Hand-over note after the visit to a firm that keeps older metal-clad switchgear running.

They need a drawout, three-pole vacuum circuit breaker that rolls into their existing indoor cells (IEEE C37.20.2), to replace worn breakers without touching the cells. They expect 600 a year. It is a premium product: an outage costs them far more than the breaker, so reliability comes before price.

**Ratings:** 4.76 kV, 1200 A, 60 Hz; 50 kA for 2 s, 130 kA peak. Fault cleared within 83 ms. Duty: open, 0.3 s, close-open, 3 min, close-open. 60 kV impulse, 19 kV for one minute. Temperature rise at most 65 K.

**Control:** 125 V DC battery. It must close from 100 to 140 V and trip from 70 to 140 V. No device may draw over 5 A, except a motor, should there be one, as it starts. Ready for another close within 25 s. Without control power, one person must be able to make it ready with the site's 500 mm bar (3/16 x 1 1/4 inch flat) and at most 150 N.

**Room and mass:** 950 mm wide, 920 deep, 980 high; 250 kg at most, for the lift truck.

**The cell's fixed faces:**
- flat stabs 25.4 mm thick, 288 mm apart across and 310 mm apart in height
- earth bar 6.35 mm thick
- sixteen control strips at 16 mm pitch, on the left
- floor tracks 740 mm apart, and side rails for rollers with flanges 830 mm apart
- a floor guide that needs a channel 80 mm wide inside
- a drive block on the middle line, its top 45 mm above the floor, which the cell's screw moves
- a switch fork on the right, worked by a Ø22 pin on a 46 mm radius
- floor ramps that rise between the racking positions

**Safety:** it must not be racked while closed, nor close between positions. A trip must win over a close at any moment. The front must show open or closed, and ready or not.

## Design

**What the fault asks**

At 1200 A the breaker is an ordinary conductor. The fault sizes it. Poles 288 mm apart at 130 kA push on each other with 2e-7 × 130,000² / 0.288 = 11.7 kN per metre. I design for 4.3 kN sideways at a pole head, which includes a doubling for swing. The duty adds a second demand: after the first opening it must close again in 0.3 s, so the energy for that close has to be stored while the breaker is still closed.

**Operator in front, poles behind**

The stabs fix the pole pitch. An operator under the poles would keep the truck short, but a pole is about 540 mm high from trunnion to stem bolt, and the operator about 620 from jackshaft to spring rod. Stacked, they make 1160 mm, and the cell has 980. So the operator stands in front, and a folded 4 mm steel wall parts it from high voltage. Each pole hangs behind the wall on two cast epoxy insulators, Ø102 x 135. Box beams behind the wall take their bending.

The narrowest air between poles is at the strut screws: 288 - 2 × 73.5 = 141 mm. Pushrods of glass laminate cross from the earthed jackshaft to the live bell cranks, with over 200 mm between their metal ends.

**1200 A from stab to stab**

Each interrupter is a brazed bottle, Ø135 x 368, with Ø90 copper-chromium contacts that part by 10 mm. Slanted slots in the copper cups behind them make the arc spin. A foil shunt of 70 x 8 leads current off the moving stem: 1200 / 560 = 2.1 A/mm².

An arm could be solid copper. I use two copper bars of 72 x 6 on an aluminium core, which gives 1200 / 864 = 1.4 A/mm², and 2.2 beside the bolt holes. Aluminium cores, pole heads and terminal blocks come to about 2.6 litres, so they save 2.6 × 6.2 = 16 kg against copper.

Sixteen copper fingers grip each stab. One spring serves two pairs of fingers and pulls 280 N, so each finger presses with 48 N at the toe and 92 N at the heel.

The earth bar is gripped by five pairs of copper jaws on a 400 mm² copper angle. At 50 kA this carries 125 A/mm², which heats it by roughly 230 K in 2 s.

**Closing on a 5 A supply**

The contact springs press with 3.5 kN at touch and 4.8 kN after 3 mm of wipe. Loading three of them takes 38 J, and the opening spring 35 J. A solenoid would have to deliver these 73 J in some 50 ms, or 1.5 kW; 100 V at 5 A is 0.5 kW. So a spring closes the breaker. It works between 1.2 and 3 kN over a crank stroke of 60 mm and stores 126 J.

A gear motor charges it through an eccentric, a pawl and a 72-tooth ratchet. The hand lever swings a second pawl. The spring's peak torque is 66 N m, so the lever needs 66 × 11/37 / 0.5 = 39 N before friction.

The ratchet runs free on the camshaft and pushes it through a pin and two drivers. When the spring is let go, the shaft runs ahead and the pawls cannot catch it.

**Closed, yet free to recharge**

The cam's dwell could hold the contacts shut, but it spans 90°, and recharging turns the cam by 192°. So two sprung props drop over the main links as the breaker closes. They lap the links by 8 mm and carry the load wherever the cam stands.

The cam works through a toggle, whose anchor is a yoke held by the trip latch. Free the latch and the toggle folds at any cam angle; that makes a trip win over a close.

The jackshaft is Ø30 in 42CrMo4. Closed, its levers need at most (3 × 4.84 / 3.1 + 1.26) kN × 0.055 m = 327 N m. Even with all of it through the drive lever's Ø10 pin, that pin sees 139 MPa in shear. A dashpot and a fixed stop end the opening.

**Two small coils for a sagging battery**

Each release coil has 7 Ω and a 24 Ω resistor in series: 4.0 A at 125 V and 4.5 A at 140 V. The trip plunger has a stroke of 3 mm against 5 on the close side, for more pull at 70 V. An auxiliary contact cuts the current off.

**Racking, and what must not happen**

A latch of 450 HB wear plate drops over the cell's drive block. A fault pushes the truck out with an estimated 14 kN. That bends the latch's Ø16 pin with 14,000 × 83 / 4 / 398 = 730 MPa, so the pin is 42CrMo4 at 42 HRC, which yields above 1,000 MPa.

When the breaker is closed, an arm on the jackshaft hangs 30 mm below the truck's pan to bar racking. Between positions the floor ramps lift a plunger that holds the trip latch off. A second plunger lets the closing spring go on withdrawal.

**Making 600 a year**

This volume does not pay for large press tools. Housing, truck and operator sheets are laser cut and folded, with inside radii of one thickness on most, and relieved corners. The jackshaft's levers are laser cut and reamed after welding, so that their holes line up.

Small pieces are the exception: the fingers, 96 in a breaker and 57,600 a year, are blanked from strip, and the interrupters' caps and shields are drawn. Cam, ratchet, pawls and the trip and close latches are case hardened; all but the cam have their bores ground. Laminate sheet is routed, because a charred laser edge would conduct. Buttons, flags, stem guides and the control block are moulded, with draft. Insulators are cast round turned brass inserts.

**What is bought**

Gear motor, dashpot, needle bearings, bushes, track rollers, rod ends, microswitches, auxiliary switch, anti-pump relay, resistors, stroke counter, handles, shim rings, yoke buffer, cable fittings and fasteners.

**Order of assembly**

1. Weld and coat the truck; fit wheels, rollers, racking latch and back wall.
2. Braze the interrupters, build each pole on the bench and bolt it to the wall.
3. Build the operator between its two sheets and bolt it in.
4. Thread the jackshaft through its levers, line up the outer bushes on it, drive the pins from the front and connect the pushrods.
5. Fit dashpot, springs, motor and auxiliary switch; set gap and wipe.
6. Fit barriers, sides, harness, cover and front panel; test.

**Check against the brief**

- Room: met. 858 of 950 mm wide over the cell pin, 826 of 920 deep from handles to rail tails, 883 of 980 high over the cover bolts.
- Mass: 250 kg met by my sum of the pieces, about 221 kg. That is over the 193 kg I had aimed for. The first unit must be weighed before its label is printed.
- Current under 5 A: met, with 4.5 A in a coil at 140 V, or 4.8 A if its circuit's resistance is 5% low, and about 2.9 A in the motor at its peak load.
- Closing from 100 V, tripping from 70 V: to be tested. I estimate 68 N at the trip coil for a need of 55.
- Ready within 25 s: 72 motor turns at 300 rpm take 14.4 s, and about 18 s at 100 V. To be tested, since the motor's peak load of about 5.3 N m is just over its 5 N m rating. The maker must allow that peak, or a larger motor must go in.
- Hand force of 150 N: met by calculation, 39 N before friction.
- 50 kA, 130 kA peak, 83 ms, the duty, 60 kV, 19 kV and 65 K: to be tested.
- Cell faces: met as drawn for the listed sizes, to be tried in a cell. Fingers suit 25.4 mm stabs at 288 and 310, jaws the 6.35 mm bar; sixteen contacts sit at 16 mm pitch, wheels 740 and roller flanges 830 apart; the channel is 80 wide inside, and the Ø22 pin runs on 46. Still open are the drive block's length, for which the latch leaves 24 mm, and the ramps' places and heights: both must be measured in a cell.
- No racking while closed: not met yet, since the arm needs something on the floor to run against and the cell's listed faces offer nothing. The trip plunger must open a closed breaker before its fingers leave the stabs and, on the way in, before they reach them; where it has to meet the ramp must be worked out, then tested in a cell.
- A trip wins over a close: to be tested; the layout allows it at any cam angle.
- No closing between positions: to be tested. A spring let go there still moves the contacts by an estimated 5.5 of their 10 mm. The 4.5 mm left must withstand 19 kV and the 60 kV impulse; if they don't, cam or toggle must change.
- Front display: not met yet. Two flags turn by about 9° behind their windows, but each has one colour and fills its window at both ends, so they still need printed legends.
- Cost: not costed.

Weak spots: the props drop in with only 0.4 mm to spare. If they miss, recharging parts the contacts slowly under load, so the props must be cut lower, by what tolerances and wear turn out to need; this costs some wipe. The main links are bowed round the latch shaft and must not be fitted the other way round. Reversed, they could jam a trip, so they must be changed to go on one way only. If the auxiliary contact fails to open, a 50 W resistor takes 390 W. Each resistor needs a thermal cut-out for 140 V DC clamped to it, in series with the coil, which then stays dead until repaired. On the trip side it must also raise an alarm, because the breaker can still close but its coil can no longer trip it.

The model below has none of these changes yet. All of them, the racking interlock and the flags' legends hold up its release.

design.py (build123d, millimetres) builds the pieces and their assembly, and ends with product, the parts list, where each made piece names the folder of its shop programs. Its other words: bodies: what moves as one, the first standing still; joins: how the copies of a body hold; joints: a tree, each at 0 in the pose drawn; stops: copies that meet at the end of a range; loops: pins that close a linkage; followers: pushed along until they touch; rolls: how it runs on the floor; springs: their two ends; order: each copy with the way it comes from, and how far; show: about six seconds of the product at work; along: threaded on before the wire is fixed; yearly: how many are made in a year; spec: the ratings, loads, sizes and flows of such a product; drives: what moves each axis; tools: tool points with their payload; harnesses: wires and cables with their ends, holds and runs, cut to length; fills: oil, gas, sand, potting or vacuum in a vessel, not drawn. Part 1 of 7:

FILE: design.py
"""Drawout vacuum circuit breaker, three poles, 4.76 kV, 1200 A, 50 kA; it stands open and discharged."""
import math
from functools import cache

from build123d import *


def polar(r, degrees, about=(0, 0)):
    return about[0] + r * math.cos(math.radians(degrees)), about[1] + r * math.sin(math.radians(degrees))


def minus(p, q):
    return p[0] - q[0], p[1] - q[1]


def heading(p, q):
    return math.degrees(math.atan2(q[1] - p[1], q[0] - p[0]))


def meet(p, r, q, s, side=1):
    """The point r from p and s from q, left (1) or right (-1) of the line from p to q."""
    d = math.dist(p, q)
    return polar(r, heading(p, q) + side * math.degrees(math.acos((r * r + d * d - s * s) / (2 * r * d))), p)


def both(points):
    """Each point, left and right of the middle."""
    return [(s * p[0], *p[1:]) for p in points for s in SIDES]


SIDES = (-1, 1)
RIGHT, LEFT, BACK, FRONT, UP, DOWN = (1, 0, 0), (-1, 0, 0), (0, 1, 0), (0, -1, 0), (0, 0, 1), (0, 0, -1)
CLEAR = {3: 3.4, 4: 4.5, 5: 5.5, 6: 6.6, 8: 9, 10: 11, 12: 13.5, 16: 17.5}  # clearance holes, ISO 273 medium
PITCH = {3: 0.5, 4: 0.7, 5: 0.8, 6: 1, 8: 1.25, 10: 1.5, 12: 1.75, 14: 1, 16: 2}  # ISO 261 coarse, but M14 fine
NECK = {5: 3, 8: 5, 14: 11}  # of a pin that a spring hooks on
CLINCH_HOLE = 8.7  # for an M6 self-clinching nut
RUN = 0.06  # comes off a shaft that runs in a reamed hole
NEEDLE_RUN = 0.01  # comes off a shaft that needles run on
TIGHT = 0.02  # a dowel's hole is reamed so much under
SLIP = 0.02  # a side, between a hub and its shaft
END_PLAY = 0.2
TAP_ROOM = 2  # pitches of core hole under a blind thread
SHIM_T, THIN_SHIM_T = 1, 0.5  # nominal; the fitter picks each to fill its gap
EDGE = 0.4  # chamfer on turned ends
DRAFT = 1  # degrees, on moulded faces

# Front panel and what it carries; places are (x, z)
TOP, SKIN = 876, 3
PANEL_X, PANEL_LOW, PANEL_FOLD, PANEL_SEAM = 395, 76, 22, 0.5
PANEL_HIGH = TOP + PANEL_SEAM + SKIN
PANEL_BOLT_HIGH, PANEL_BOLT_KEY, PANEL_BOLT_SIDE, PANEL_BOLT_LOW = (305, 841), (364, 793), (364, 157), (305, 91)
PANEL_BOLTS = both([PANEL_BOLT_HIGH, PANEL_BOLT_KEY, PANEL_BOLT_SIDE, PANEL_BOLT_LOW])
KEYHOLE_D, KEYHOLE_DROP = 15, 12
RATING_AT, RATING_W, RATING_H = (232, 712), 156, 111
FACE_AT, FACE_W, FACE_H, FACE_T = (14, 348), 229, 305, 0.5
FACE_SCREW_X, FACE_SCREW_Z, FACE_SCREW_HOLE = 74, (207, 461), 12
FACE_SCREWS = both([(FACE_SCREW_X, z) for z in FACE_SCREW_Z])
COUNTER_AT, FLAG_Z, FLAG_WINDOW_X, SOCKET_AT = (-36, 403.5), 322, 28.5, (90.5, 378.5)
WINDOWS = [(COUNTER_AT, 27, 16), ((-FLAG_WINDOW_X, FLAG_Z), 44, 20), ((FLAG_WINDOW_X, FLAG_Z), 44, 20), (SOCKET_AT, 24, 67)]
BUTTON_X, BUTTON_Z, BUTTON_D, BUTTON_STROKE = 26.5, 253, 34, 4.5
BUTTONS = both([(BUTTON_X, BUTTON_Z)])
HANDLE_X, HANDLE_Z, HANDLE_L, HANDLE_W, HANDLE_H, HANDLE_HOLES, HANDLE_SEAT = 262, 557.5, 143, 26, 37, 120, 6
HANDLE_BOLTS = both([(HANDLE_X, HANDLE_Z + s * HANDLE_HOLES / 2) for s in SIDES])
LABEL_T = 0.2
LABELS = {"Danger": ((-46, 596), 110, 190), "Safety": ((77.5, 614), 112, 154), "Mechanism": ((17.5, 721), 109, 51),
          "Rail": ((276, 143), 130, 75), "Position": ((0, 90.5), 75, 28)}

# Housing; places on the top are (x, y), on the sides (y, z)
SIDE_X, SIDE_LOW, SIDE_BACK, SIDE_FLANGE_X = 391.5, 101, 180, 348
WALL_Y, WALL_T, WALL_X, WALL_FLANGE_Y = 191, 4, 377.5, 116
WALL_BACK = WALL_Y + WALL_T
SIDE_BOLTS = [(152, z) for z in (250, 440, 794)]
TOP_BOLTS_SIDE, TOP_BOLTS_WALL, TOP_BOLTS_SHEET = [(362, 35), (362, 171)], [(286, 171)], [(73, y) for y in (35, 103, 171)]
TOP_BOLTS = both(TOP_BOLTS_SIDE + TOP_BOLTS_WALL + TOP_BOLTS_SHEET)
LIFT_HOLE, LIFT_D, SPARE_HOLES = (87, 65), 32, [(139, 57), (174, 57), (337, 57)]
EAR_X, EAR_Y, EAR_LOW, EAR_SCREWS = 405, (PANEL_FOLD + 2 * SKIN, SIDE_BACK), 845, [(133, 858), (163, 858)]
COVER_LOW = 826
BARRIER_T, BARRIER_Y, BARRIER_LOW, BARRIER_TIE = 5, (130, 552), 108, (533, 723)

# Truck
PAN_LOW, PAN_T = 78, 4
PAN_TOP = PAN_LOW + PAN_T
PAN_BOLTS = both([(120, 106), (225, 106), (335, 106)])
RAIL_X, RAIL_T, RAIL_OUT, RAIL_LOW, RAIL_TOP, RAIL_Y = 386.5, 5, 421, 20, 99, (26, 755)
LEAD_IN, LEAD_IN_ANGLE = 34, 20
RAIL_HOLE_X, RAIL_HOLES = 409, (82, 288, 336, 570)
CROSS_X, CROSS_Y, CROSS_LIP, CROSS_T, CROSS_LOW, CROSS_PLUGS = 423, (610, 690), 12, 4, 66, both([(413, 626), (413, 672)])
WHEEL_D, WHEEL_X, WHEEL_W, WHEEL_Y = 75, 364, 12, (50, 560)
ROLLER_Y, ROLLER_Z, ROLLER_L, AXLE_D = (104, 716), 68, 26, 16
WHEEL_L, AXLE_HEAD, AXLE_THREAD, HEX_BAR = RAIL_X - WHEEL_X - END_PLAY, 3, 15, 22
AXLE_BUSH_D, WHEEL_BUSH_L, ROLLER_BUSH_L = 18, 20, 25  # wrapped bushes, ISO 3547
GUIDE_X, GUIDE_LOW, GUIDE_Y, GUIDE_LIP, GUIDE_LIP_L = 43, 25, (25, 182), 15, 50
RACK_PIVOT, RACK_SWING, CHANNEL_BOLTS = (138, 45), 15, both([(18, 84), (18, 166)])
RACK_SEAT, RACK_PIN_D, RACK_T, RACK_PLAY = (160, 59), 16, 10, 0.6  # its spring's seat, its pin, its plate and the play to each side
SHOE_AT, SHOE_PAD_T, SHOE_T, SHOE_W, SHOE_H, SHOE_L = (-200, 262, 96), 3, 5, 60, 50, 96
SHOE_FOOT, SHOE_FOOT_H, SHOE_FOOT_Y = (36, 64), 80, WALL_BACK + SHOE_PAD_T - SHOE_AT[1]
SHOE_BOLTS = [(SHOE_FOOT[0], SHOE_FOOT[1] + s * 22) for s in SIDES]
JAW_PAIRS, JAW_PITCH, JAW_T, JAW_W, JAW_Z, JAW_SPRING_L, WASHER_T = 5, 18, 6, 17, (-72, -12), 18, 1.6
JAW_LAND, JAW_BEVEL, JAW_RELIEF, JAW_RELIEF_Z, JAW_SPACER_D = 7, 3, 1.5, (-62, -18), 10
JAW_PINS, JAW_BOLTS = ([((k - (JAW_PAIRS - 1) / 2) * JAW_PITCH, z) for k in range(JAW_PAIRS)] for z in (-24, -39))
SLING_X, SLING_T, SLING_R = 250, 6, 27  # the rear lifting lugs
GUSSET_T, GUSSET_BOLTS = RAIL_X - WALL_X - SHIM_T, [(y, z) for y in (130, 166) for z in (122, 158)]
CODE_AT, CODE_Y, CODE_T, CODE_NOTCHES = (200, 78), CROSS_Y[1] + CROSS_LIP, 5, (-40, 0, 20)
CODE_BOLTS = [(CODE_AT[0] + s * 40, CODE_AT[1]) for s in SIDES]

# Poles
POLE_PITCH, POLE_Y = 288, 430
POLES = (-POLE_PITCH, 0, POLE_PITCH)
BEAM_X, BEAM_H, BEAM_T, BEAM_BACK = 368, 110, 5, WALL_BACK + 35
INSULATOR_D, INSULATOR_L, INSULATOR_Z, INSERT_OFF, INSERT_L, INSERT_THREAD = 102, 135, (812, 424), 25, 32, 24
BRACKET_Y, BRACKET_X, BRACKET_T, BRACKET_R, BRACKET_HALF = BEAM_BACK + INSULATOR_L, 56, 5, 6, 39
BRACKET_IN, RIB_Y, LOWER_RIB_T = BRACKET_X - BRACKET_T, BRACKET_Y + BRACKET_T, 8
ARM_Z, BAR_W, BAR_T, BAR_GAP, BAR_END, BAR_EAR_X, BAR_EAR_L = (770, 460), 72, 6, 12, 686, 41, 10  # arms 310 above each other
BAR_OUT = BAR_GAP / 2 + BAR_T
BLOCK_X, BLOCK_Y, BAR_BOLTS = BRACKET_IN - THIN_SHIM_T, (508, 545), both([(17, 527)])
HEAD_Y, HEAD_H, TERMINAL_LOW, LIVE_R = 398, 32, 378, 2  # live edges are rounded
STRUT_T, STRUT_TOP, STRUT_Y, STRUT_SLEEVE_D, STRUT_SLEEVE_BORE, STRUT_SLEEVE_LIP, STRUT_THREAD = 10, 816, (469, 556), 16, 10.2, 2, 21
STRUT_HIGH_SCREWS, STRUT_LOW_SCREWS = [(483, 802), (532, 802)], [(527, 437), (527, 389)]
FINGERS, FINGER_T, FINGER_PITCH, FINGER_IN, FINGER_WAIST = 8, 4, 7.5, 24.5, 21
FINGER_PIN, FINGER_HOOK, FINGER_STOP, STAB_T = (-14, 27.5), (11, 31), (31, 18), 25.4  # the cell's stab is 1 inch thick
FINGER_X = [(k - (FINGERS - 1) / 2) * FINGER_PITCH for k in range(FINGERS)]
PAIR_X = [x + FINGER_PITCH / 2 for x in FINGER_X[::2]]
FINGER_TOE, FINGER_SPRING_L = STAB_T / 2 - 1.2, 69.5
FINGER_SHAPE = [(-23, BAR_OUT, 3), (-12, BAR_OUT, 4), (1, FINGER_IN, 4), (20, FINGER_IN, 4), (25, FINGER_WAIST, 4), (52, FINGER_WAIST, 6), (61, FINGER_TOE, 6),
                (72, FINGER_TOE, 10), (82, 18.5, 4), (76, 27, 8), (52, 33.5, 40), (20, 38, 40), (0, 38, 12), (-7, 35, 8), (-23, 35, 4)]
FINGER_HOLES = [(FINGER_PIN, 6.6), (FINGER_HOOK, 4.2)]
CAGE_X, CAGE_T, CAGE_H, CAGE_Y, RETAINER_Y = 29.5, 2.5, 67, (-20, 37), (-54, -8)

# Vacuum interrupter, 135 across and 368 long
BOTTLE_TOP, BOTTLE_L, BOTTLE_D = ARM_Z[0] - BAR_OUT, 368, 135
GAP, WIPE = 10, 3
PAD_H, CAP_H, CAP_T, CAP_HOLE, CERAMIC_H, CHAMBER_H, SHIELD_T = 14, 16, 1.5, 39, 70, 110, 1
BOTTLE_MID = BOTTLE_TOP - PAD_H - CAP_H - CERAMIC_H - CHAMBER_H / 2
BOTTLE_LOW = BOTTLE_MID - CHAMBER_H / 2 - CERAMIC_H - CAP_H
CONTACT_D, CONTACT_BORE, RING_H, CUP_H, CUP_DEPTH, CUP_SEAT_D, CUP_SEAT_H = 90, 56, 6, 24, 14, 20, 5
CUP_SLOTS, SLOT_SLANT, SLOT_W, SLOT_Z, SLOT_DEPTH = 8, 55, 1.5, 5, 13
STEM_D, FIXED_STEM_D, STEM_LOW, COLLAR_D, PAD_D, PAD_BORE, PAD_SPIGOT, BRAZE_GAP = 32, 38, BOTTLE_TOP - BOTTLE_L, 39, 60, 32, 6, 0.05
FIXED_THREAD, MOVING_THREAD, KEY_W, KEY_DEPTH, KEY_L = 40, 34, 5, 2, 76
CHAMBER_T, CHAMBER_L, COVER_T, COVER_LIP_R, CERAMIC_D, CERAMIC_BORE, BELLOWS_D, BELLOWS_BORE = 3, 66, 2, 37, 100, 84, 54, 40
CHAMBER_SEAT_D, CHAMBER_SEAT_L, SEAL_H, SEAL_T, SEAL_R = 131, 10, 6, 1, 44
CUP_BACK = GAP / 2 + RING_H + CUP_H
BELLOWS_LOW, BELLOWS_HIGH = BOTTLE_LOW + CAP_T + SHIELD_T, BOTTLE_LOW + 84
CENTRING_LOW, CENTRING_T, SKIRT_R, GUIDE_FLANGE_R = BOTTLE_LOW - 15, 12, 28, 33
CENTRING_SCREWS = [(POLE_Y + s * 24, CENTRING_LOW + CENTRING_T / 2) for s in SIDES]
CLAMP_Z, CLAMP_H, CLAMP_X, CLAMP_FRONT, CLAMP_BACK, CLAMP_BOLT, CLAMP_SLIT = 415, 26, 35, -35, 26, -25, 2
SHUNT_T, SHUNT_FOIL, SHUNT_LOW, SHUNT_BOLT_X, SHUNT_STUD_X = 8, 0.2, 357, 26, 10
CONTACT_SPRING_L, SEAT_T, SLEEVE_D, SLEEVE_BORE = 60, 10, 20, 12.5
TRUNNION_W, TRUNNION_H, TRUNNION_PIN, TRUNNION_X, TRUNNION_GUIDE_T = 40, 25, 14, 44, 20
TRUNNION_Z = STEM_LOW - SEAT_T - CONTACT_SPRING_L - TRUNNION_H / 2
CRANK_SHORT, CRANK_LONG, CRANK_T = 30, 93, 6
CRANK_X = BRACKET_IN - TRUNNION_GUIDE_T - END_PLAY - CRANK_T
CRANK_PIVOT = (POLE_Y - CRANK_SHORT, TRUNNION_Z + (GAP + WIPE) / 2)
CRANK_END = polar(CRANK_LONG, -85, CRANK_PIVOT)
SLIDE_SCREWS = [(POLE_Y + 17, 302), (POLE_Y + 17, 328)]

# Operator; places are (y, z), angles run from +y toward +z
SHEET_X, SHEET_T, SHEET_FRONT, SHEET_FLANGE_X = 55, 4, 16, 90
SHEET_OUT = SHEET_X + SHEET_T
SHEET_BOLTS = [(78, z) for z in (150, 262, 590, 720)]
JACK, JACK_D, JACK_SWING, JACK_ENDS = (150, 205), 30, 42, (-387, 407)
JACK_BOSS_L, JACK_BUSH_D, JACK_CLIP_X = 12, 38, WALL_X + 2 * SHIM_T + END_PLAY
JACK_FLANGE_X, JACK_BOLTS, JACK_FLOAT = WALL_X - WALL_T - JACK_BOSS_L, [polar(33, a, JACK) for a in (135, 315)], 1.5
LEVER_R, LEVER_X, LEVER_T, HUB_D, HUB_L, PIN_D = 55, 10.3, 6, 42, 44, 12
HUB_PIN_D, HUB_PIN_L = 10, 40
DRIVE_ANGLE, POLE_ANGLE, INTERLOCK_ANGLE, INTERLOCK_R = 180 - JACK_SWING / 2, -94, 232, 150
DRIVE_PIN, POLE_PIN = polar(LEVER_R, DRIVE_ANGLE, JACK), polar(LEVER_R, POLE_ANGLE, JACK)
PUSHROD_L, PUSHROD_ANGLE, PUSHROD_W, PUSHROD_T = math.dist(POLE_PIN, CRANK_END), heading(POLE_PIN, CRANK_END), 32, 20
ROD_END_L, ROD_END_W, ROD_END_BALL, JAM_NUT_H, PUSHROD_FROM, BARREL_AT, BARREL_D = 54, 16, 22.2, 6, 30, 47, 18  # half a turn sets the wipe by 0.3
OPENING_X, DASHPOT_X, CLOSING_X = -200, 160, -101.5
HUBS = (*POLES, OPENING_X, DASHPOT_X)
CAM, CAM_T, CAM_BASE, CAM_TOP, CHARGED = (105, 378), 8, 26, 58, 192
CAM_RISE, CAM_RISE_FROM, CAM_RISE_TO = (CAM_BASE, 26.6, 29.1, 34, 39.7, 44.8, 49, 51.7, 53.5, 55, 56.2, 57.2, 57.8, CAM_TOP), 40, -90
CAM_DWELL_TO, CAM_NOSE, CAM_NOSE_R, CAM_RELIEF = -180, 61.5, 14, 1.5
SHAFT_D, SHAFT_FLATS, JOURNAL_D, JOURNAL_FLATS, SHAFT_X, CAM_BEARING_X, SHAFT_THREAD = 30, 25, 25, 20, 53.5, 63.8, 18
ROLLER_D, ROLLER_W, MAIN_LINK, MAIN_LINK_T, GUIDE_LINK, KNEE_REST = 26, 12, 124, 4, 92, 40  # the main links pass the cam with 2.2 a side
ROLLER_TREAD, LINK_W, GUIDE_WAIST = 9.6, 24, 16
BOW_W, BOW_FRONT, BOW_BACK, BOW_R = 17, (16, 36), (34, 43), 10  # a main link's bowed middle; each edge slopes between those distances from an eye
KNEE_OUT = CAM_TOP + ROLLER_D / 2 + 0.05
KNEE = meet(DRIVE_PIN, MAIN_LINK, CAM, KNEE_OUT)  # collapsed
KNEE_RESET = meet(DRIVE_PIN, MAIN_LINK, CAM, KNEE_REST)
KNEE_CLOSED = meet(polar(LEVER_R, DRIVE_ANGLE + JACK_SWING, JACK), MAIN_LINK, CAM, KNEE_OUT)
YOKE_SWING = heading(CAM, KNEE_CLOSED) - heading(CAM, KNEE)
YOKE_ANCHOR = minus(meet(KNEE_RESET, GUIDE_LINK, KNEE_CLOSED, GUIDE_LINK), CAM)  # places on the yoke are as it stands when reset
YOKE_X, YOKE_T, YOKE_BORE, YOKE_STOP_R, LATCH_R = 21, 6, 36, 72, 55
YOKE_POST, YOKE_ROLLER, YOKE_STRIKER = polar(YOKE_STOP_R, 68), polar(LATCH_R, 195), polar(76, 59)
YOKE_OVER, YOKE_UNDER, YOKE_HEEL, YOKE_RIM = 1, 4, 64, 30  # it resets 1 degree past the latch, and may sink 4 into its buffer
YOKE_BUFFER, YOKE_BUFFER_H, BUFFER_LUG_T = minus(polar(YOKE_STOP_R, YOKE_HEEL - YOKE_SWING, CAM), (-4, YOKE_RIM / 2)), 15, 10
SLEEVE_END, SLEEVE_COLLAR_D, SLEEVE_COLLAR_X = YOKE_X + YOKE_T + 0.3, 40, (LEVER_X - END_PLAY / 2, YOKE_X - END_PLAY)
ANCHOR_D = 15
PROP_X, PROP_T, PROP_FREE, PROP_LAP = CAM_T / 2 + 2 * SHIM_T + END_PLAY / 2, MAIN_LINK_T, 0.4, 8  # it drops in with 0.4 to spare, and laps the link's crown by 8
PROP_R, PROP_FOLLOW, PROP_SWING = CAM_TOP + (ROLLER_D - LINK_W) / 2 - PROP_FREE, 10, 24
PROP_TAIL, PROP_TAIL_W, PROP_POST, PROP_SPRING_X = 120, 12, (90, 535), 14
PROP_PIN = polar(YOKE_STOP_R, PROP_TAIL, CAM)
TIE_D, TIE_SPIGOT, TIE_SPIGOT_L, TIE_THREAD, TIE_ROOM, TIE_RODS = 14, 11, 3, 14, 1.5, [polar(YOKE_STOP_R, 90, CAM), (58, 540), (50, 780)]
STOP_ARM_X, STOP_ARM_T, CUTOFF_T, CUTOFF_R, CUTOFF_LOW = 39.3, 8, 6, 36, 27.5
STOP_R, STOP_ANGLE, STOP_PIN_D, STOP_ROLLER_W = 54, 180 - CHARGED, 10, 9.8
LATCH, LATCH_X, LATCH_T, LATCH_SWING, LATCH_TAIL, LATCH_FREE = (50, 280), 28.5, 10, 10, 9.3, 0.5  # button and coil stand so far off
LATCH_ROLLER_D, STOP_ROLLER_D, ROLLER_COLLAR_T = 19, 19, 5
LATCH_MID, CHECK_PIN, MONITOR_PIN = LATCH_X + LATCH_T / 2, (45, 21), (45, 14)
TRIP_ROLLER, TRIP_BIAS = minus(YOKE_ROLLER, minus(LATCH, CAM)), (-0.1, 0)  # from the latch's pivot: its roller, and the centre of the face that holds it
CLOSE_FACE, TRIP_FACE = CAM[1] - LATCH[1] - STOP_ROLLER_D / 2 - 0.1, math.dist(TRIP_ROLLER, TRIP_BIAS) + LATCH_ROLLER_D / 2 + 0.1
TRIP_ROCKER, TRIP_NOSE, TRIP_TAIL, TRIP_ROCKER_X, TRIP_STUD_X = (46.5, 219), 21, 3, -LATCH_MID - LEVER_T / 2, -SHEET_X - SHEET_OUT
COIL_X, COIL_Y, COIL_STROKE, COIL_BLOCK_Y, COIL_BLOCK_Z, COIL_BLOCK_H, COIL_BLOCK_X = 36.5, 82, 5, (64, 114), 262, 16, 23
COIL_Z = COIL_BLOCK_Z - COIL_BLOCK_H / 2  # heights in a release coil count from here
TRIP_STROKE = 3  # the trip coil has the shorter gap, so that it pulls 68 N at 70 V
RESIDUAL_T, BOBBIN_PIN_D, BOBBIN_PIN_L = 0.3, 2.5, 6
COIL_D, COIL_BORE, COIL_NOSE, COIL_FLANGE, COIL_POLE, COIL_END_T, CORE_D, COIL_PIN_D, COIL_PIN_SEAT = 35, 31, 14, -3, -28, 8, 16, 4, 10
CONE_TIP_D, CONE_D, CONE_H = 8, CORE_D - 2, 4  # conical poles even out the pull along the stroke
BOBBIN_Z, WINDING_Z, WINDING_BORE, WINDING_D = (-73, -7), (-66.5, -8.5), 18.2, 30.6
COIL_TURNS, COIL_WIRE = 1130, 0.53  # 7 ohms; with its resistor of 24 it takes 4 A at 125 V
COIL_WASHER_T, COIL_WINDOW = 2.5, 18  # keep the tabs 2.5 from the steel
COIL_LOW = BOBBIN_Z[0] - COIL_WASHER_T - COIL_END_T
TAB_W, TAB_T, COIL_TAB_X, COIL_TAB_Y = 6.3, 0.8, 5, (-25.5, -9.5)  # tabs to IEC 61210
COIL_TAB_Z = WINDING_Z[0] - TAB_W / 2
COIL_SCREWS = [(70, COIL_BLOCK_Z), (104, COIL_BLOCK_Z)]
PLUNGER_Y, PLUNGER_LOW, PLUNGER_STROKE, LATCH_ARM_Z = 104, 45, 9, LATCH[1] - 6
SMALL_SPRING_L = COIL_BLOCK_Y[0] + 6 - LATCH[0] - LATCH_TAIL
BUTTON_BAR_Y, BUTTON_BAR_SCREWS, BUTTON_SEAT, BUTTON_SPRING_L = (13.5, 35), [(26, BUTTON_Z - 8), (26, BUTTON_Z + 8)], 2, 23
BUTTON_STEM, BUTTON_WELL = 14, 20
BLOCKER_X, BLOCKER_SWING, BLOCKER_BORE, BLOCKER_PIN_R, BLOCKER_SEAT, BLOCKED_ARM = LATCH_MID - LEVER_T / 2, 7, 38, 36, (LATCH_MID, JACK[1] + 37), 103
SOCKET, SOCKET_X, SOCKET_R, PLY_T, PLY_EDGE_R = (34, SOCKET_AT[1]), SOCKET_AT[0] - 10, 45, 3, 1  # six plies stand through the panel's window
SOCKET_BACK, SOCKET_EDGES, SOCKET_RELIEF_D, SOCKET_HUB_L, SOCKET_SPIGOT_D, SOCKET_BUSH_D = (-4, 0), (95, 247), 22, 15, 18, 14
HAND_LEVER_ANGLE, HAND_LEVER_W, HAND_LEVER_FLOOR = 162, 33, 16
ROCKER_T, RATCHET_STOCK, CARRIER_SWING, SOCKET_STOP_R, SOCKET_STOP_ANGLE = 6, 8, 11, 60, 245  # over two teeth: it gains one wherever the motor stopped
SOCKET_PIN, CARRIER_PIN, CARRIER_EYE = polar(27, 225, SOCKET), polar(80, 212, CAM), 8.2
CARRIER_POST, CARRIER_POST_D, CARRIER_SPIGOT_D, CARRIER_HUB_R = (-38, 73), 18, 10, 24
DRIVER_X, DRIVER_T, DRIVER_ANGLE, DRIVER_W, RATCHET_SLEEVE_D, RATCHET_SLEEVE_L = SOCKET_X + ROCKER_T + END_PLAY, 3, -70, 18, 32, 7.6
RATCHET_X, RATCHET_T, RATCHET_R, RATCHET_ROOT, TEETH = DRIVER_X + DRIVER_T + END_PLAY / 2, RATCHET_SLEEVE_L - END_PLAY, 70, 66.5, 72
RATCHET_PIN, MASK_R = polar(DRIVER_W / 2 + 4, DRIVER_ANGLE - 90, polar(44, DRIVER_ANGLE)), RATCHET_R + 0.6
SHAFT_CAP_X = DRIVER_X + 2 * DRIVER_T + RATCHET_SLEEVE_L
CARRIER_CHEEK_X, SOCKET_APRON_R = SHAFT_CAP_X + END_PLAY, 103
PAWL_PIVOT, PAWL_BACK, PAWL_TAIL = polar(82, 135), -67, (-54, CARRIER_POST[1])
MOTOR, MOTOR_X, THROW, THROW_ANGLE, ECCENTRIC_D = (140, 492), 120, 3, -45, 22  # the pawl has just taken up its backlash, and goes on to feed 6.5 degrees for a tooth of 5
ECCENTRIC, ROCKER, ROCKER_L, PAWL_T = polar(THROW, THROW_ANGLE, MOTOR), (MOTOR[0], 545), 85, 10
ROCKER_X, ECCENTRIC_RING_D, ECCENTRIC_RING_W, MOTOR_HOLE = RATCHET_X - END_PLAY - ROCKER_T, 36, 10, 8.5
ROCKER_MID, ROCKER_HUB_L, ROCKER_BORE = ROCKER_X + ROCKER_T / 2, 16, 16
DRIVE_PAWL_X = RATCHET_X + WASHER_T  # a washer keeps it 1.7 from the inner driver's mask
ECCENTRIC_X, ECCENTRIC_SHOULDER, ECCENTRIC_BORE_L = [ROCKER_MID + s * (ECCENTRIC_RING_W / 2 + END_PLAY) for s in SIDES], SHEET_OUT + 3 + END_PLAY, 16
DRIVE_PAWL = polar(ROCKER_L, heading(ROCKER, ECCENTRIC), ROCKER)
MOTOR_SCREWS, MOTOR_FEET = [polar(28, a, MOTOR) for a in (45, 135, 225, 315)], [(MOTOR_X + 20, MOTOR[1] + s * 52) for s in SIDES]
PAWL_PEG, PAWL_POST, SOCKET_POST, FLAG_POST, SPRING_PLANE = (120, 458), (150, 412), (47, 510), (30, 436), 73
CLOSING_THROW, CLOSING_CRANK_X, CLOSING_CRANK_T, CLOSING_PIN_D, CLOSING_BUSH_D = 30, -91, 16, 18, 20
CAMSHAFT_ENDS = CLOSING_CRANK_X, SHAFT_CAP_X - END_PLAY
CAMSHAFT_FLATS = [(JOURNAL_FLATS, CLOSING_CRANK_X, CLOSING_CRANK_X + CLOSING_CRANK_T), (SHAFT_FLATS, -SHAFT_X, SHAFT_X), (JOURNAL_FLATS, DRIVER_X, CAMSHAFT_ENDS[1])]
CLOSING_PIN, CLOSING_SEAT, CLOSING_SPRING_L = polar(CLOSING_THROW, 90, CAM), (CAM[0], 530), 220
OPENING_SEAT, OPENING_SPRING_L = (CAM[0], 300), 150
ROD_D, ROD_STUD, ROD_THREAD, ROD_OVER = 12, 15, 70, 62  # the nut starts on a free spring
SWIVEL_X, SWIVEL_W, SWIVEL_H, SWIVEL_BORE, SPIGOT_H = 42.3, 65, 25, 18, 8
EYE_T, EYE_L, SPRING_CAP_T, CHEEK_T, CHEEK_BOLTS = 20, 36, 8, 5, [(24, -38), (24, 38)]
CLOSING_TOP = math.dist(CLOSING_PIN, CLOSING_SEAT) + SWIVEL_H / 2 + CLOSING_SPRING_L  # from a rod's pin to the upper end of its spring
OPENING_TOP = math.dist(DRIVE_PIN, OPENING_SEAT) + SWIVEL_H / 2 + OPENING_SPRING_L
ROD_L = {name: round(top) - EYE_L + ROD_OVER for name, top in (("Closing", CLOSING_TOP), ("Opening", OPENING_TOP))}
CHEEKS = [(CLOSING_X, CLOSING_SEAT, -1), (OPENING_X, OPENING_SEAT, -1), (OPENING_X, OPENING_SEAT, 1)]
DASHPOT_STROKE, DASHPOT_BLOCK_Z, DASHPOT_BLOCK_H, LEVER_END_R, BUFFER_D, STOP_FLATS = 14, 255, 20, 13, 20, 32
DASHPOT_RIB_X, DASHPOT_RIB_T, DASHPOT_BOLTS = 128, 8, [(DRIVE_PIN[0] + s * 18, DASHPOT_BLOCK_Z + DASHPOT_BLOCK_H / 2) for s in SIDES]
FLAG, FLAG_R, FLAG_X, FLAG_T, FLAG_WALL, FLAG_SWING, FLAG_LUG = (165, FLAG_Z), 158, 48.8, 6, 2.2, 9, (FLAG_POST[0], FLAG_Z + 9)
FLAG_CRANK_X, FLAG_CRANK_T, FLAG_CRANK_R, FLAG_CRANK_ANGLE = -48, 12, 22, 69
COUNTER_FOOT, COUNTER_PIVOT, COUNTER_SCREWS = 3.5, (24, 404), [(COUNTER_AT[0] + s * 8, 421) for s in SIDES]
CELL_CRANK_X, CELL_CRANK_T, CELL_CRANK_R, CELL_CRANK_ANGLE = 394, 13, 46, 155

# Controls
AUX, AUX_R, AUX_X, AUX_L = (JACK[0], 320), 36, 192, 124
AUX_SCREWS = [(AUX_X + u, AUX[1] + s * 38) for u in (12, AUX_L - 12) for s in SIDES]
AUX_LINK_X = DASHPOT_X + LEVER_X + LEVER_T
AUX_TABS = [(AUX_X + 13 + 14 * k, AUX[1] + s * 14) for k in range(8) for s in SIDES]
RELAY_AT, EARTH_AT = (-300, 620), (WALL_T - WALL_X, 125, 430)
RELAY_SCREWS = [(RELAY_AT[0] + s * 32, RELAY_AT[1]) for s in SIDES]
RESISTORS, RESISTOR_HOLES, RESISTOR_FOOT, RESISTOR_TAB = [(-330, z) for z in (565, 515)], [(s * 19.85, s * 10.7) for s in SIDES], 2.5, (31, 20)
RESISTOR_SCREWS = [(x + u, z + v) for x, z in RESISTORS for u, v in RESISTOR_HOLES]
SWITCH_HOLES, SWITCH_TIP, SWITCH_T, SWITCH_SET_D = [(-11.1, 5.15), (11.1, -5.15)], (6.3, 10.75), 10.3, 4.5  # wide holes let a switch be set by 0.75 each way
WAYS, WAY_PITCH, PLUG_Y, PLUG_Z, PLUG_T, PLUG_WALL, LEAF_W, LEAF_T = 16, 16, 70, 640, 12, 3, 13, 0.8
PLUG_W, PLUG_L, PLUG_RIB_T, PLUG_RIB_H, PLUG_ROOT_R, PLUG_SCREW_HOLE, WAY_SLEEVE_D = 84, WAYS * WAY_PITCH + 56, 2.6, 10, 1.2, 6.3, 6
WAY_Z = [PLUG_Z + (k - (WAYS - 1) / 2) * WAY_PITCH for k in range(WAYS)]
PLUG_SCREWS, WAY_SCREW_Y = [(PLUG_Y + 6, PLUG_Z + s * 143) for s in SIDES], PLUG_Y + 24
PLUG_HOLES = [(minus(p, (PLUG_Y, PLUG_Z)), PLUG_SCREW_HOLE) for p in PLUG_SCREWS] + [((WAY_SCREW_Y - PLUG_Y, z - PLUG_Z), WAY_SLEEVE_D + 0.3) for z in WAY_Z]
TRUNK_Y, RISER_Y, GROMMET_AT, GROMMET_D, MOUNT_H = 30, 44, (70, 485), 16, 5
MOUNTS = {  # of the harness: the piece, the place, the way it faces, the way the bundle runs, and its wires
    **{f"comb {n}": ("Secondary block-1", (SKIN + PLUG_T - SIDE_X, RISER_Y, WAY_Z[4 * n] - 19), RIGHT, UP, wires) for n, wires in enumerate((18, 16, 8, 4))},
    **{f"left {n}": ("Left side-1", (SKIN - SIDE_X, RISER_Y, z), RIGHT, UP, 18) for n, z in enumerate((400, 290, 180), 1)},
    **{f"pan {n}": ("Base pan-1", (x, TRUNK_Y, PAN_TOP), UP, RIGHT, wires) for n, (x, wires) in enumerate(((-280, 18), (-140, 18), (0, 18), (135, 18), (205, 16), (330, 2)), 1)},
    **{f"right {n}": ("Right side-1", (SIDE_X - SKIN, RISER_Y, z), LEFT, UP, 2) for n, z in enumerate((195, 325, 455), 1)},
    **{f"check {n}": ("Left sheet-1", (-SHEET_OUT, RISER_Y, z), LEFT, UP, 5) for n, z in enumerate((190, 320, 425), 1)},
    **{f"cutoff {n}": ("Right sheet-1", (SHEET_X, 119, z), LEFT, UP, 3) for n, z in enumerate((150, 232), 1)},
    "cutoff 0": ("Right sheet-1", (SHEET_X, 82, 106), LEFT, BACK, 3), "monitor 1": ("Right sheet-1", (SHEET_OUT, RISER_Y, 190), RIGHT, UP, 2),
    "trip 1": ("Left sheet-1", (-SHEET_X, 34, 143), RIGHT, UP, 2), "close 1": ("Right sheet-1", (SHEET_X, 34, 143), LEFT, UP, 2)}


def swung(p, degrees, about):
    """A place on a piece that is turned so far and set on that axis."""
    return polar(math.hypot(*p), heading((0, 0), p) + degrees, about)


def on_yoke(p):
    return swung(p, -YOKE_SWING, CAM)


def switch_at(tip, degrees):
    """Middle and angle of a microswitch whose free plunger ends at tip."""
    return minus(tip, swung(SWITCH_TIP, degrees, (0, 0))), degrees


CHECK_SWITCH = switch_at(polar(1.2, 150, swung(YOKE_STRIKER, YOKE_OVER, CAM)), 240)
CUTOFF_SWITCH = switch_at((FLAG[0] - 7.4, FLAG[1] - 32), -90)
SWITCH_PRESSED = 1.8
LATCH_SWITCH, MONITOR_SWITCH = (switch_at(minus(swung(pin, 0, LATCH), (0, 3 - SWITCH_PRESSED)), 0) for pin in (CHECK_PIN, MONITOR_PIN))
LOW = (Align.CENTER, Align.CENTER, Align.MIN)
HIGH = (Align.CENTER, Align.CENTER, Align.MAX)


# ---------------------------------------------------------------- sketching and placing
def outline(corners):
    """A face through corners (u, v) or (u, v, radius)."""
    edges, ends = [], []
    for before, here, after in zip([corners[-1], *corners], corners, [*corners[1:], corners[0]]):
        p = Vector(*here[:2])
        if len(here) < 3:
            ends.append((p, p))
            continue
        a, b = (Vector(*before[:2]) - p).normalized(), (Vector(*after[:2]) - p).normalized()
        half = math.acos(a.dot(b)) / 2
        ends.append((p + a * (here[2] / math.tan(half)), p + b * (here[2] / math.tan(half))))
        edges.append(Edge.make_three_point_arc(ends[-1][0], p + (a + b).normalized() * (here[2] / math.sin(half) - here[2]), ends[-1][1]))
    edges += [Edge.make_line(a[1], b[0]) for a, b in zip(ends, [*ends[1:], ends[0]]) if (a[1] - b[0]).length > 1e-6]
    face = Face(Wire(edges))
    return face if face.normal_at().Z > 0 else -face


def folded(path, t, r=None):
    """The section of a sheet t thick that lies left of path, with inside radius r."""
    r = r or t
    ways = [(Vector(*b) - Vector(*a)).normalized() for a, b in zip(path, path[1:])]
    near, far = [], []
    for p, a, b in zip(path, [ways[0], *ways], [*ways, ways[-1]]):
        q = Vector(*p) + Vector(-a.Y - b.Y, a.X + b.X) * (t / (1 + a.dot(b)))
        turn = a.cross(b).Z
        radii = ((), ()) if abs(turn) < 1e-9 else ((r + t,), (r,)) if turn > 0 else ((r,), (r + t,))
        near.append((*p, *radii[0]))
        far.append((q.X, q.Y, *radii[1]))
    return outline(near + far[::-1])


def arm(p, r, q, s):
    """Adds to the sketch a lever from a boss of radius r at p to one of radius s at q."""
    way, spread = heading(p, q), math.degrees(math.acos((r - s) / math.dist(p, q)))
    a, b, c, d = polar(r, way - spread, p), polar(s, way - spread, q), polar(s, way + spread, q), polar(r, way + spread, p)
    add(Face(Wire([Edge.make_line(a, b), Edge.make_three_point_arc(b, polar(s, way, q), c), Edge.make_line(c, d), Edge.make_three_point_arc(d, polar(-r, way, p), a)])))


def bow(r, start, end, width, mode=Mode.ADD):
    """A round-ended arc about the sketch's origin."""
    SlotArc(Edge.make_three_point_arc(*(polar(r, a) for a in (start, (start + end) / 2, end))), width, mode=mode)


def holes(points, d):
    with Locations(*points):
        Circle(d / 2, mode=Mode.SUBTRACT)


def window(at, w, h, r=1):
    with Locations(at):
        RectangleRounded(w, h, r, mode=Mode.SUBTRACT)


def flatted_hole(d, flats):
    """The hole for a shaft with two flats."""
    r, v = d / 2 + SLIP, flats / 2 + SLIP
    u = math.sqrt(r * r - v * v)
    add(Face(Wire([Edge.make_line((-u, -v), (u, -v)), Edge.make_three_point_arc((u, -v), (r, 0), (u, v)),
                   Edge.make_line((u, v), (-u, v)), Edge.make_three_point_arc((-u, v), (-r, 0), (-u, -v))])), mode=Mode.SUBTRACT)


def block(x0, x1, y0, y1, z0, z1, mode=Mode.ADD):
    with Locations(((x0 + x1) / 2, (y0 + y1) / 2, (z0 + z1) / 2)):
        Box(abs(x1 - x0), abs(y1 - y0), abs(z1 - z0), mode=mode)


def drill(points, way, d, depth, mode=Mode.SUBTRACT):
    with Locations(*[facing(p, way) for p in points]):
        Cylinder(d / 2, depth, align=LOW, mode=mode)


def tap(points, way, d, depth):
    """A blind thread, with the core hole and the drill's point under it."""
    core, floor = round(d - PITCH[d], 1) / 2, depth + TAP_ROOM * PITCH[d]
    section = outline([(0, 0), (d / 2, 0), (d / 2, depth), (core, depth), (core, floor), (0, floor + 0.6 * core)])
    with Locations(*[facing(p, way) for p in points]):
        add(Solid.revolve(Plane.XZ * section, 360, Axis.Z), mode=Mode.SUBTRACT)


def turned(corners, mode=Mode.ADD):
    """Revolves corners (r, z) or (r, z, radius) about z."""
    revolve(Plane.XZ * outline(corners), Axis.Z, mode=mode)


def recess(d, start, end):
    """A groove round z, down to that diameter."""
    turned([(d / 2, start), (d, start), (d, end), (d / 2, end)], Mode.SUBTRACT)


def stud_end(d, shoulder, tip):
    """Corners of a threaded end with its chamfer and relief, from the axis at its tip to the shoulder."""
    s, root, step = math.copysign(1, shoulder - tip), d / 2 - 0.75 * PITCH[d], 0.75 * PITCH[d]
    relief = shoulder - s * 2 * PITCH[d]
    return [(0, tip), (root, tip), (d / 2, tip + s * step), (d / 2, relief), (root, relief), (root, shoulder)]


def rims(builder):
    """The round edges of both ends."""
    rings = builder.edges().filter_by(GeomType.CIRCLE).group_by(Axis.Z)
    return rings[0] + rings[-1]


def blend(sketch, r):
    """Rounds the inside corners of a sketch's outline."""
    face = sketch.face()
    fillet([v for v in face.outer_wire().vertices() if sum(face.is_inside(polar(0.05, a, (v.X, v.Y))) for a in range(2, 360, 5)) > 37], r)


def facing(point, way):
    """A place whose z points that way."""
    return Location(Plane(origin=point, x_dir=RIGHT if way[0] == 0 else BACK if way[1] == 0 else UP, z_dir=way))


def across(x, at, degrees=0):
    """A place on an axis that runs along x through at = (y, z), turned so far."""
    return Location(Plane(origin=(x, *at), x_dir=(0, *polar(1, degrees)), z_dir=RIGHT))


def pair(x, inner, t, at, degrees=0):
    """Places of two plates t thick, each inner from x."""
    return [across(x - inner - t, at, degrees), across(x + inner, at, degrees)]


def toward(x, p, q, start=0):
    """A place start along the line from p to q in the plane at x, with z toward q."""
    return facing((x, *polar(start, heading(p, q), p)), (0, *polar(1, heading(p, q))))


def outward(x, half, points):
    """Places half to each side of x, with z pointing away from it."""
    return [facing((x + s * half, *p), (s, 0, 0)) for s in SIDES for p in points]


def frontward(y, points):
    return [facing((x, y, z), FRONT) for x, z in points]


def bottle_ends(half):
    """Places half below and above the middle of each interrupter, with z pointing away from it."""
    return [facing((x, POLE_Y, BOTTLE_MID + s * half), (0, 0, s)) for x in POLES for s in SIDES]


# ---------------------------------------------------------------- standard parts
HEX = {3: (5.5, 2, 2.4), 4: (7, 2.8, 3.2), 6: (10, 4, 5.2), 8: (13, 5.3, 6.8), 10: (16, 6.4, 8.4), 12: (18, 7.5, 10.8), 16: (24, 10, 14.8)}  # flats, head, nut
FLANGED = {6: (10, 6.6, 14.2, 1.1), 8: (13, 8.1, 18, 1.2), 10: (15, 9.2, 22.3, 1.5), 12: (16, 11.5, 26.6, 1.8)}  # DIN 6921: flats, head, flange, rim
CONICAL = {8: (8.4, 18, 2), 10: (10.5, 23, 2.5), 12: (13, 29, 3), 16: (17, 39, 4)}  # DIN 6796: bore, outside, thickness
HEAVY_WASHER = (35, 13, 5)  # DIN 6340 for M12: outside, bore, thickness
LOCK_WASHER = {4: (4.1, 7.6, 0.9), 5: (5.1, 9.2, 1.2)}  # DIN 127
HK1210, HK2520 = (12, 16, 10, 1.5, 22, 0.5), (25, 32, 20, 2.5, 26, 1)  # bore, outside, width, needle, needles, wall
HK2210, HN1212 = (22, 28, 10, 2, 26, 1), (12, 16, 12, 1.5, 28, 0.5)
E_CLIP = {4: (3.2, 7, 0.6), 6: (5, 11, 0.7), 8: (6, 12, 0.7), 12: (9, 18.5, 1.1), 16: (12, 23, 1.3)}  # DIN 6799 by shaft: groove, outside, thickness


def hexagon(flats, height):
    """Adds a chamfered hexagon that stands on z = 0."""
    extrude(outline([polar(flats / math.sqrt(3), 60 * k) for k in range(6)]), height)
    turned([(0, 0), (0.6 * flats, 0), (0.6 * flats, height - 0.07 * flats), (0.48 * flats, height), (0, height)], Mode.INTERSECT)


def key_socket(flats, top, depth):
    extrude(Plane.XY.offset(top - depth) * outline([polar(flats / math.sqrt(3), 60 * k) for k in range(6)]), depth, mode=Mode.SUBTRACT)


@cache
def make_flange_bolt(d, length):
    flats, head, flange, rim = FLANGED[d]
    with BuildPart() as bolt:
        hexagon(flats, head)
        turned([(0, 0), (flange / 2, 0), (flange / 2, rim), (0.45 * flats, 2 * rim), (0, 2 * rim)])
        Cylinder(d / 2, length, align=HIGH)
    return bolt.part


@cache
def make_hex_bolt(d, length):
    with BuildPart() as bolt:
        hexagon(*HEX[d][:2])
        Cylinder(d / 2, length, align=HIGH)
    return bolt.part


@cache
def make_cap_screw(d, length):
    head, key = {6: (10, 5), 8: (13, 6), 12: (18, 10)}[d]
    with BuildPart() as screw:
        Cylinder(head / 2, d, align=LOW)
        Cylinder(d / 2, length, align=HIGH)
        key_socket(key, d, 0.55 * d)
    return screw.part


@cache
def make_button_screw(d, length):
    with BuildPart() as screw:
        turned([(0, 0), (0.875 * d, 0), (0.875 * d, 0.1 * d), (0.66 * d, 0.47 * d, 0.6 * d), (0.36 * d, 0.55 * d), (0, 0.55 * d)])
        Cylinder(d / 2, length, align=HIGH)
        key_socket(0.6 * d, 0.55 * d, 0.35 * d)
    return screw.part

@cache
def make_pan_screw(d, length):
    head, high = {3: (5.6, 2.4), 4: (8, 3.1), 5: (9.5, 3.7)}[d]
    with BuildPart() as screw:
        turned([(0, 0), (head / 2, 0), (head / 2, high, 0.55 * high), (0, high)])
        Cylinder(d / 2, length, align=HIGH)
        with Locations((0, 0, high)):
            Box(d, 0.2 * d, high, mode=Mode.SUBTRACT)
            Box(0.2 * d, d, high, mode=Mode.SUBTRACT)
    return screw.part


@cache
def make_slotted_screw():
    """Pan head, M5 x 10, ISO 1580."""
    with BuildPart() as screw:
        turned([(0, 0), (4.75, 0), (4.75, 3, 1.5), (0, 3)])
        Cylinder(2.5, 10, align=HIGH)
        block(-0.6, 0.6, -5, 5, 1.8, 3, Mode.SUBTRACT)
    return screw.part


@cache
def make_set_screw(d, length):
    with BuildPart() as screw:
        Cylinder(d / 2, length, align=HIGH)
        key_socket(d / 2, 0, 0.4 * d)
    return screw.part


def make_dog_screw():
    """M6 x 12 with a dog point, ISO 4028."""
    with BuildPart() as screw:
        add(make_set_screw(6, 9))
        drill([(0, 0, -9)], DOWN, 4, 3, Mode.ADD)
    return screw.part


@cache
def make_shoulder_screw(length=6.4, end=5):
    """Shoulder 8 across with an M6 end; z = 0 is the shoulder's foot."""
    top = length + 4.6
    with BuildPart() as screw:
        turned([(0, -end), (3, -end), (3, 0), (4 - RUN / 2, 0), (4 - RUN / 2, length), (6.5, length), (6.5, top), (0, top)])
        key_socket(4, top, 3)
    return screw.part


@cache
def make_nut(d, locking=False):
    flats, _, high = HEX[d]
    with BuildPart() as nut:
        hexagon(flats, high)
        if locking:
            with Locations((0, 0, high)):
                Cone(0.47 * flats, 0.4 * flats, max(0.3 * d, 1.6), align=LOW)
        Hole(d / 2)
    return nut.part


@cache
def make_jam_nut():
    with BuildPart() as nut:
        hexagon(HEX[12][0], JAM_NUT_H)
        Hole(6)
    return nut.part


@cache
def make_clinch_nut():
    with BuildPart() as nut:
        Cylinder(5.5, 4, align=LOW)
        Cylinder(CLINCH_HOLE / 2, 0.9, align=HIGH)
        Hole(3)
    return nut.part


@cache
def make_ring(outside, bore, length):
    """Washers, tubes and the room of a coil spring."""
    with BuildPart() as ring:
        Cylinder(outside / 2, length, align=LOW)
        Hole(bore / 2)
    return ring.part


@cache
def spacer(outside, bore, length):
    with BuildPart() as ring:
        Cylinder(outside / 2, length, align=LOW)
        Hole(bore / 2)
        chamfer(rims(ring), EDGE)
    return ring.part


@cache
def make_lock_washer(d):
    bore, outside, t = LOCK_WASHER[d]
    with BuildPart() as washer:
        add(make_ring(outside, bore, t))
        block(0, outside, -0.2, 0.2, 0, t, Mode.SUBTRACT)
    return washer.part


def make_conical_washer(d):
    """As it lies when the bolt is tight."""
    bore, outside, t = CONICAL[d]
    return make_ring(outside, bore, t)


@cache
def make_dowel(d, length):
    with BuildPart() as dowel:
        Cylinder(d / 2, length, align=LOW)
        chamfer(dowel.edges().filter_by(GeomType.CIRCLE), 0.1 * d)
    return dowel.part


def neck(d, z):
    """Cuts the groove that keeps a spring's hook on a pin."""
    recess(NECK[d], z - 0.9, z + 0.9)


@cache
def make_necked_pin(d, length):
    with BuildPart() as pin:
        add(make_dowel(d, length))
        neck(d, 6)
    return pin.part


@cache
def make_e_clip(shaft):
    groove, outside, t = E_CLIP[shaft]
    with BuildPart() as clip:
        with BuildSketch():
            Circle(outside / 2)
            holes([(0, 0)], groove)
            add(outline([(0, -0.36 * groove), (outside, -0.5 * groove), (outside, 0.5 * groove), (0, 0.36 * groove)]), mode=Mode.SUBTRACT)
        extrude(amount=t)
    return clip.part


@cache
def make_circlip():
    """DIN 471, 30 x 1.5."""
    with BuildPart() as clip:
        with BuildSketch():
            with Locations((0, 0.7)):
                Circle(17.1)
            with Locations((0, -16)):
                RectangleRounded(13, 6.5, 1)
            holes([(0, 0)], 28.6)
            window((0, -17), 4, 10)
            holes(both([(4.2, -16.8)]), 2)
        extrude(amount=1.5)
    return clip.part


@cache
def make_bush(bore, outside, length, flange, t):
    """Flanged sintered bush; the flange stands on z = 0."""
    with BuildPart() as bush:
        Cylinder(flange / 2, t, align=LOW)
        Cylinder(outside / 2, length - t, align=HIGH)
        Hole(bore / 2)
    return bush.part


@cache
def make_needle_cup(size):
    bore, outside, width, needle, _, wall = size
    with BuildPart() as cup:
        Cylinder(outside / 2, width)
        fillet(cup.edges().filter_by(GeomType.CIRCLE), 0.8 * wall)
        Cylinder(outside / 2 - wall, width - 2 * wall, mode=Mode.SUBTRACT)
        Cylinder(bore / 2 + 0.2 * needle, width, mode=Mode.SUBTRACT)
    return cup.part


@cache
def make_needles(size):
    bore, _, width, needle, count, wall = size
    middle, room = (bore + needle) / 2, width - 2 * wall
    with BuildPart() as needles:
        Cylinder(middle + 0.25 * needle, room - 0.2)  # the cage
        Cylinder(middle - 0.2 * needle, room, mode=Mode.SUBTRACT)
        with PolarLocations(middle, count):
            Cylinder(needle / 2 - 0.01, room - 0.4 * needle - 0.6)
    return needles.part


@cache
def make_handle():
    """Bridge handle; its feet stand on z = 0 and it runs along y."""
    end = HANDLE_L / 2
    with BuildPart() as handle:
        side = outline([(-end, 0), (-end, 8, 3), (20 - end, HANDLE_H, 3), (end - 20, HANDLE_H, 3), (end, 8, 3), (end, 0),
                        (end - 23, 0), (end - 28, HANDLE_H - 9, 4), (28 - end, HANDLE_H - 9, 4), (23 - end, 0)])
        extrude(Plane.YZ * side, HANDLE_W / 2, both=True)
        fillet([e for f in handle.faces().filter_by(Axis.X) for e in f.edges() if e.center().Z > 0.1], 1.5)
        seats = [(0, s * HANDLE_HOLES / 2, HANDLE_SEAT) for s in SIDES]
        drill(seats, UP, 17, HANDLE_H)
        drill(seats, DOWN, CLEAR[6], HANDLE_SEAT)
    return handle.part


@cache
def make_track_roller(d, stud, length):
    """Stud-type needle track roller, 11 wide; z = 0 is the stud's shoulder."""
    collar = d / 2 - 2
    with BuildPart() as roller:
        turned([(0, -length), (stud / 2, -length), (stud / 2, 0), (collar, 0), (collar, 0.6), (d / 2, 0.6), (d / 2, 11.6), (0, 11.6)])
        key_socket(4, 11.6, 3)
    return roller.part


def make_yoke_buffer():
    """Takes the 7 J with which the trip yoke ends its swing."""
    with BuildPart() as buffer:
        turned([(0, -10), (3, -10), (3, 0), (12.5, 0), (12.5, YOKE_BUFFER_H, 1), (0, YOKE_BUFFER_H)])
    return buffer.part


@cache
def make_rod_end():
    """M12, male, ISO 12240-4 K; the stud points along x."""
    with BuildPart() as eye:
        Cylinder(16, 12)
        fillet(eye.edges().filter_by(GeomType.CIRCLE), 1.8)
        drill([(13.5, 0, 0)], RIGHT, 13.6, 5, Mode.ADD)
        drill([(15, 0, 0)], RIGHT, 12, ROD_END_L - 15, Mode.ADD)
        Sphere(ROD_END_BALL / 2 + 0.03, mode=Mode.SUBTRACT)
    return eye.part


@cache
def make_rod_end_ball():
    with BuildPart() as ball:
        Sphere(ROD_END_BALL / 2)
        Cylinder(ROD_END_BALL, ROD_END_W, mode=Mode.INTERSECT)
        Hole(PIN_D / 2)
    return ball.part


def make_motor_case():
    with BuildPart() as case:
        turned([(6.05, 0), (38, 0, 3), (38, 58, 4), (34, 58), (34, 160, 6), (14, 160), (14, 168), (0, 168), (0, 30), (6.05, 30)])
        drill([(0, -40, 142)], BACK, 16, 80, Mode.ADD)  # brush caps
        drill([(*minus(p, MOTOR), 0) for p in MOTOR_SCREWS], UP, 6, 14)
    return case.part


def make_motor_shaft():
    with BuildPart() as shaft:
        drill([(0, 0, -20)], UP, 12, 49.9, Mode.ADD)
        block(-7, -5, -6, 6, -20, -3, Mode.SUBTRACT)
    return shaft.part


def make_dashpot():
    with BuildPart() as body:
        turned([(3.2, 0), (8.5, 0), (8.5, -3), (10, -3), (10, -71), (8.5, -71), (8.5, -79), (0, -79), (0, -28.5), (5, -28.5), (5, -9.6), (3.2, -9.6)])
    return body.part


def make_dashpot_rod():
    with BuildPart() as rod:
        turned([(0, -13.5), (4.95, -13.5), (4.95, -9.6), (3.15, -9.6), (3.15, 15.5), (7.5, 15.5), (7.5, 22.5, 2), (0, 22.5)])
    return rod.part


@cache
def make_switch():
    """V3 microswitch."""
    with BuildPart() as body:
        with BuildSketch():
            RectangleRounded(27.8, 15.9, 1)
            holes(SWITCH_HOLES, 3.1)
        extrude(amount=SWITCH_T)
        drill([(SWITCH_TIP[0], 8, SWITCH_T / 2)], FRONT, 3.3, 3)
        drill([(SWITCH_TIP[0], 5.75, SWITCH_T / 2)], FRONT, 4.3, 3.2)
        block(-9.4, -8.6, -16, -7, 2, 8.3)
        for y in (4.5, -1.5):
            block(13.5, 21.9, y - 0.4, y + 0.4, 2, 8.3)
    return body.part


@cache
def make_switch_plunger():
    with BuildPart() as plunger:
        drill([(*SWITCH_TIP, SWITCH_T / 2)], FRONT, 3.2, 6, Mode.ADD)
        fillet(plunger.edges().group_by(Axis.Y)[-1], 1)
        drill([(SWITCH_TIP[0], 5.75, SWITCH_T / 2)], FRONT, 4.2, 1, Mode.ADD)
    return plunger.part
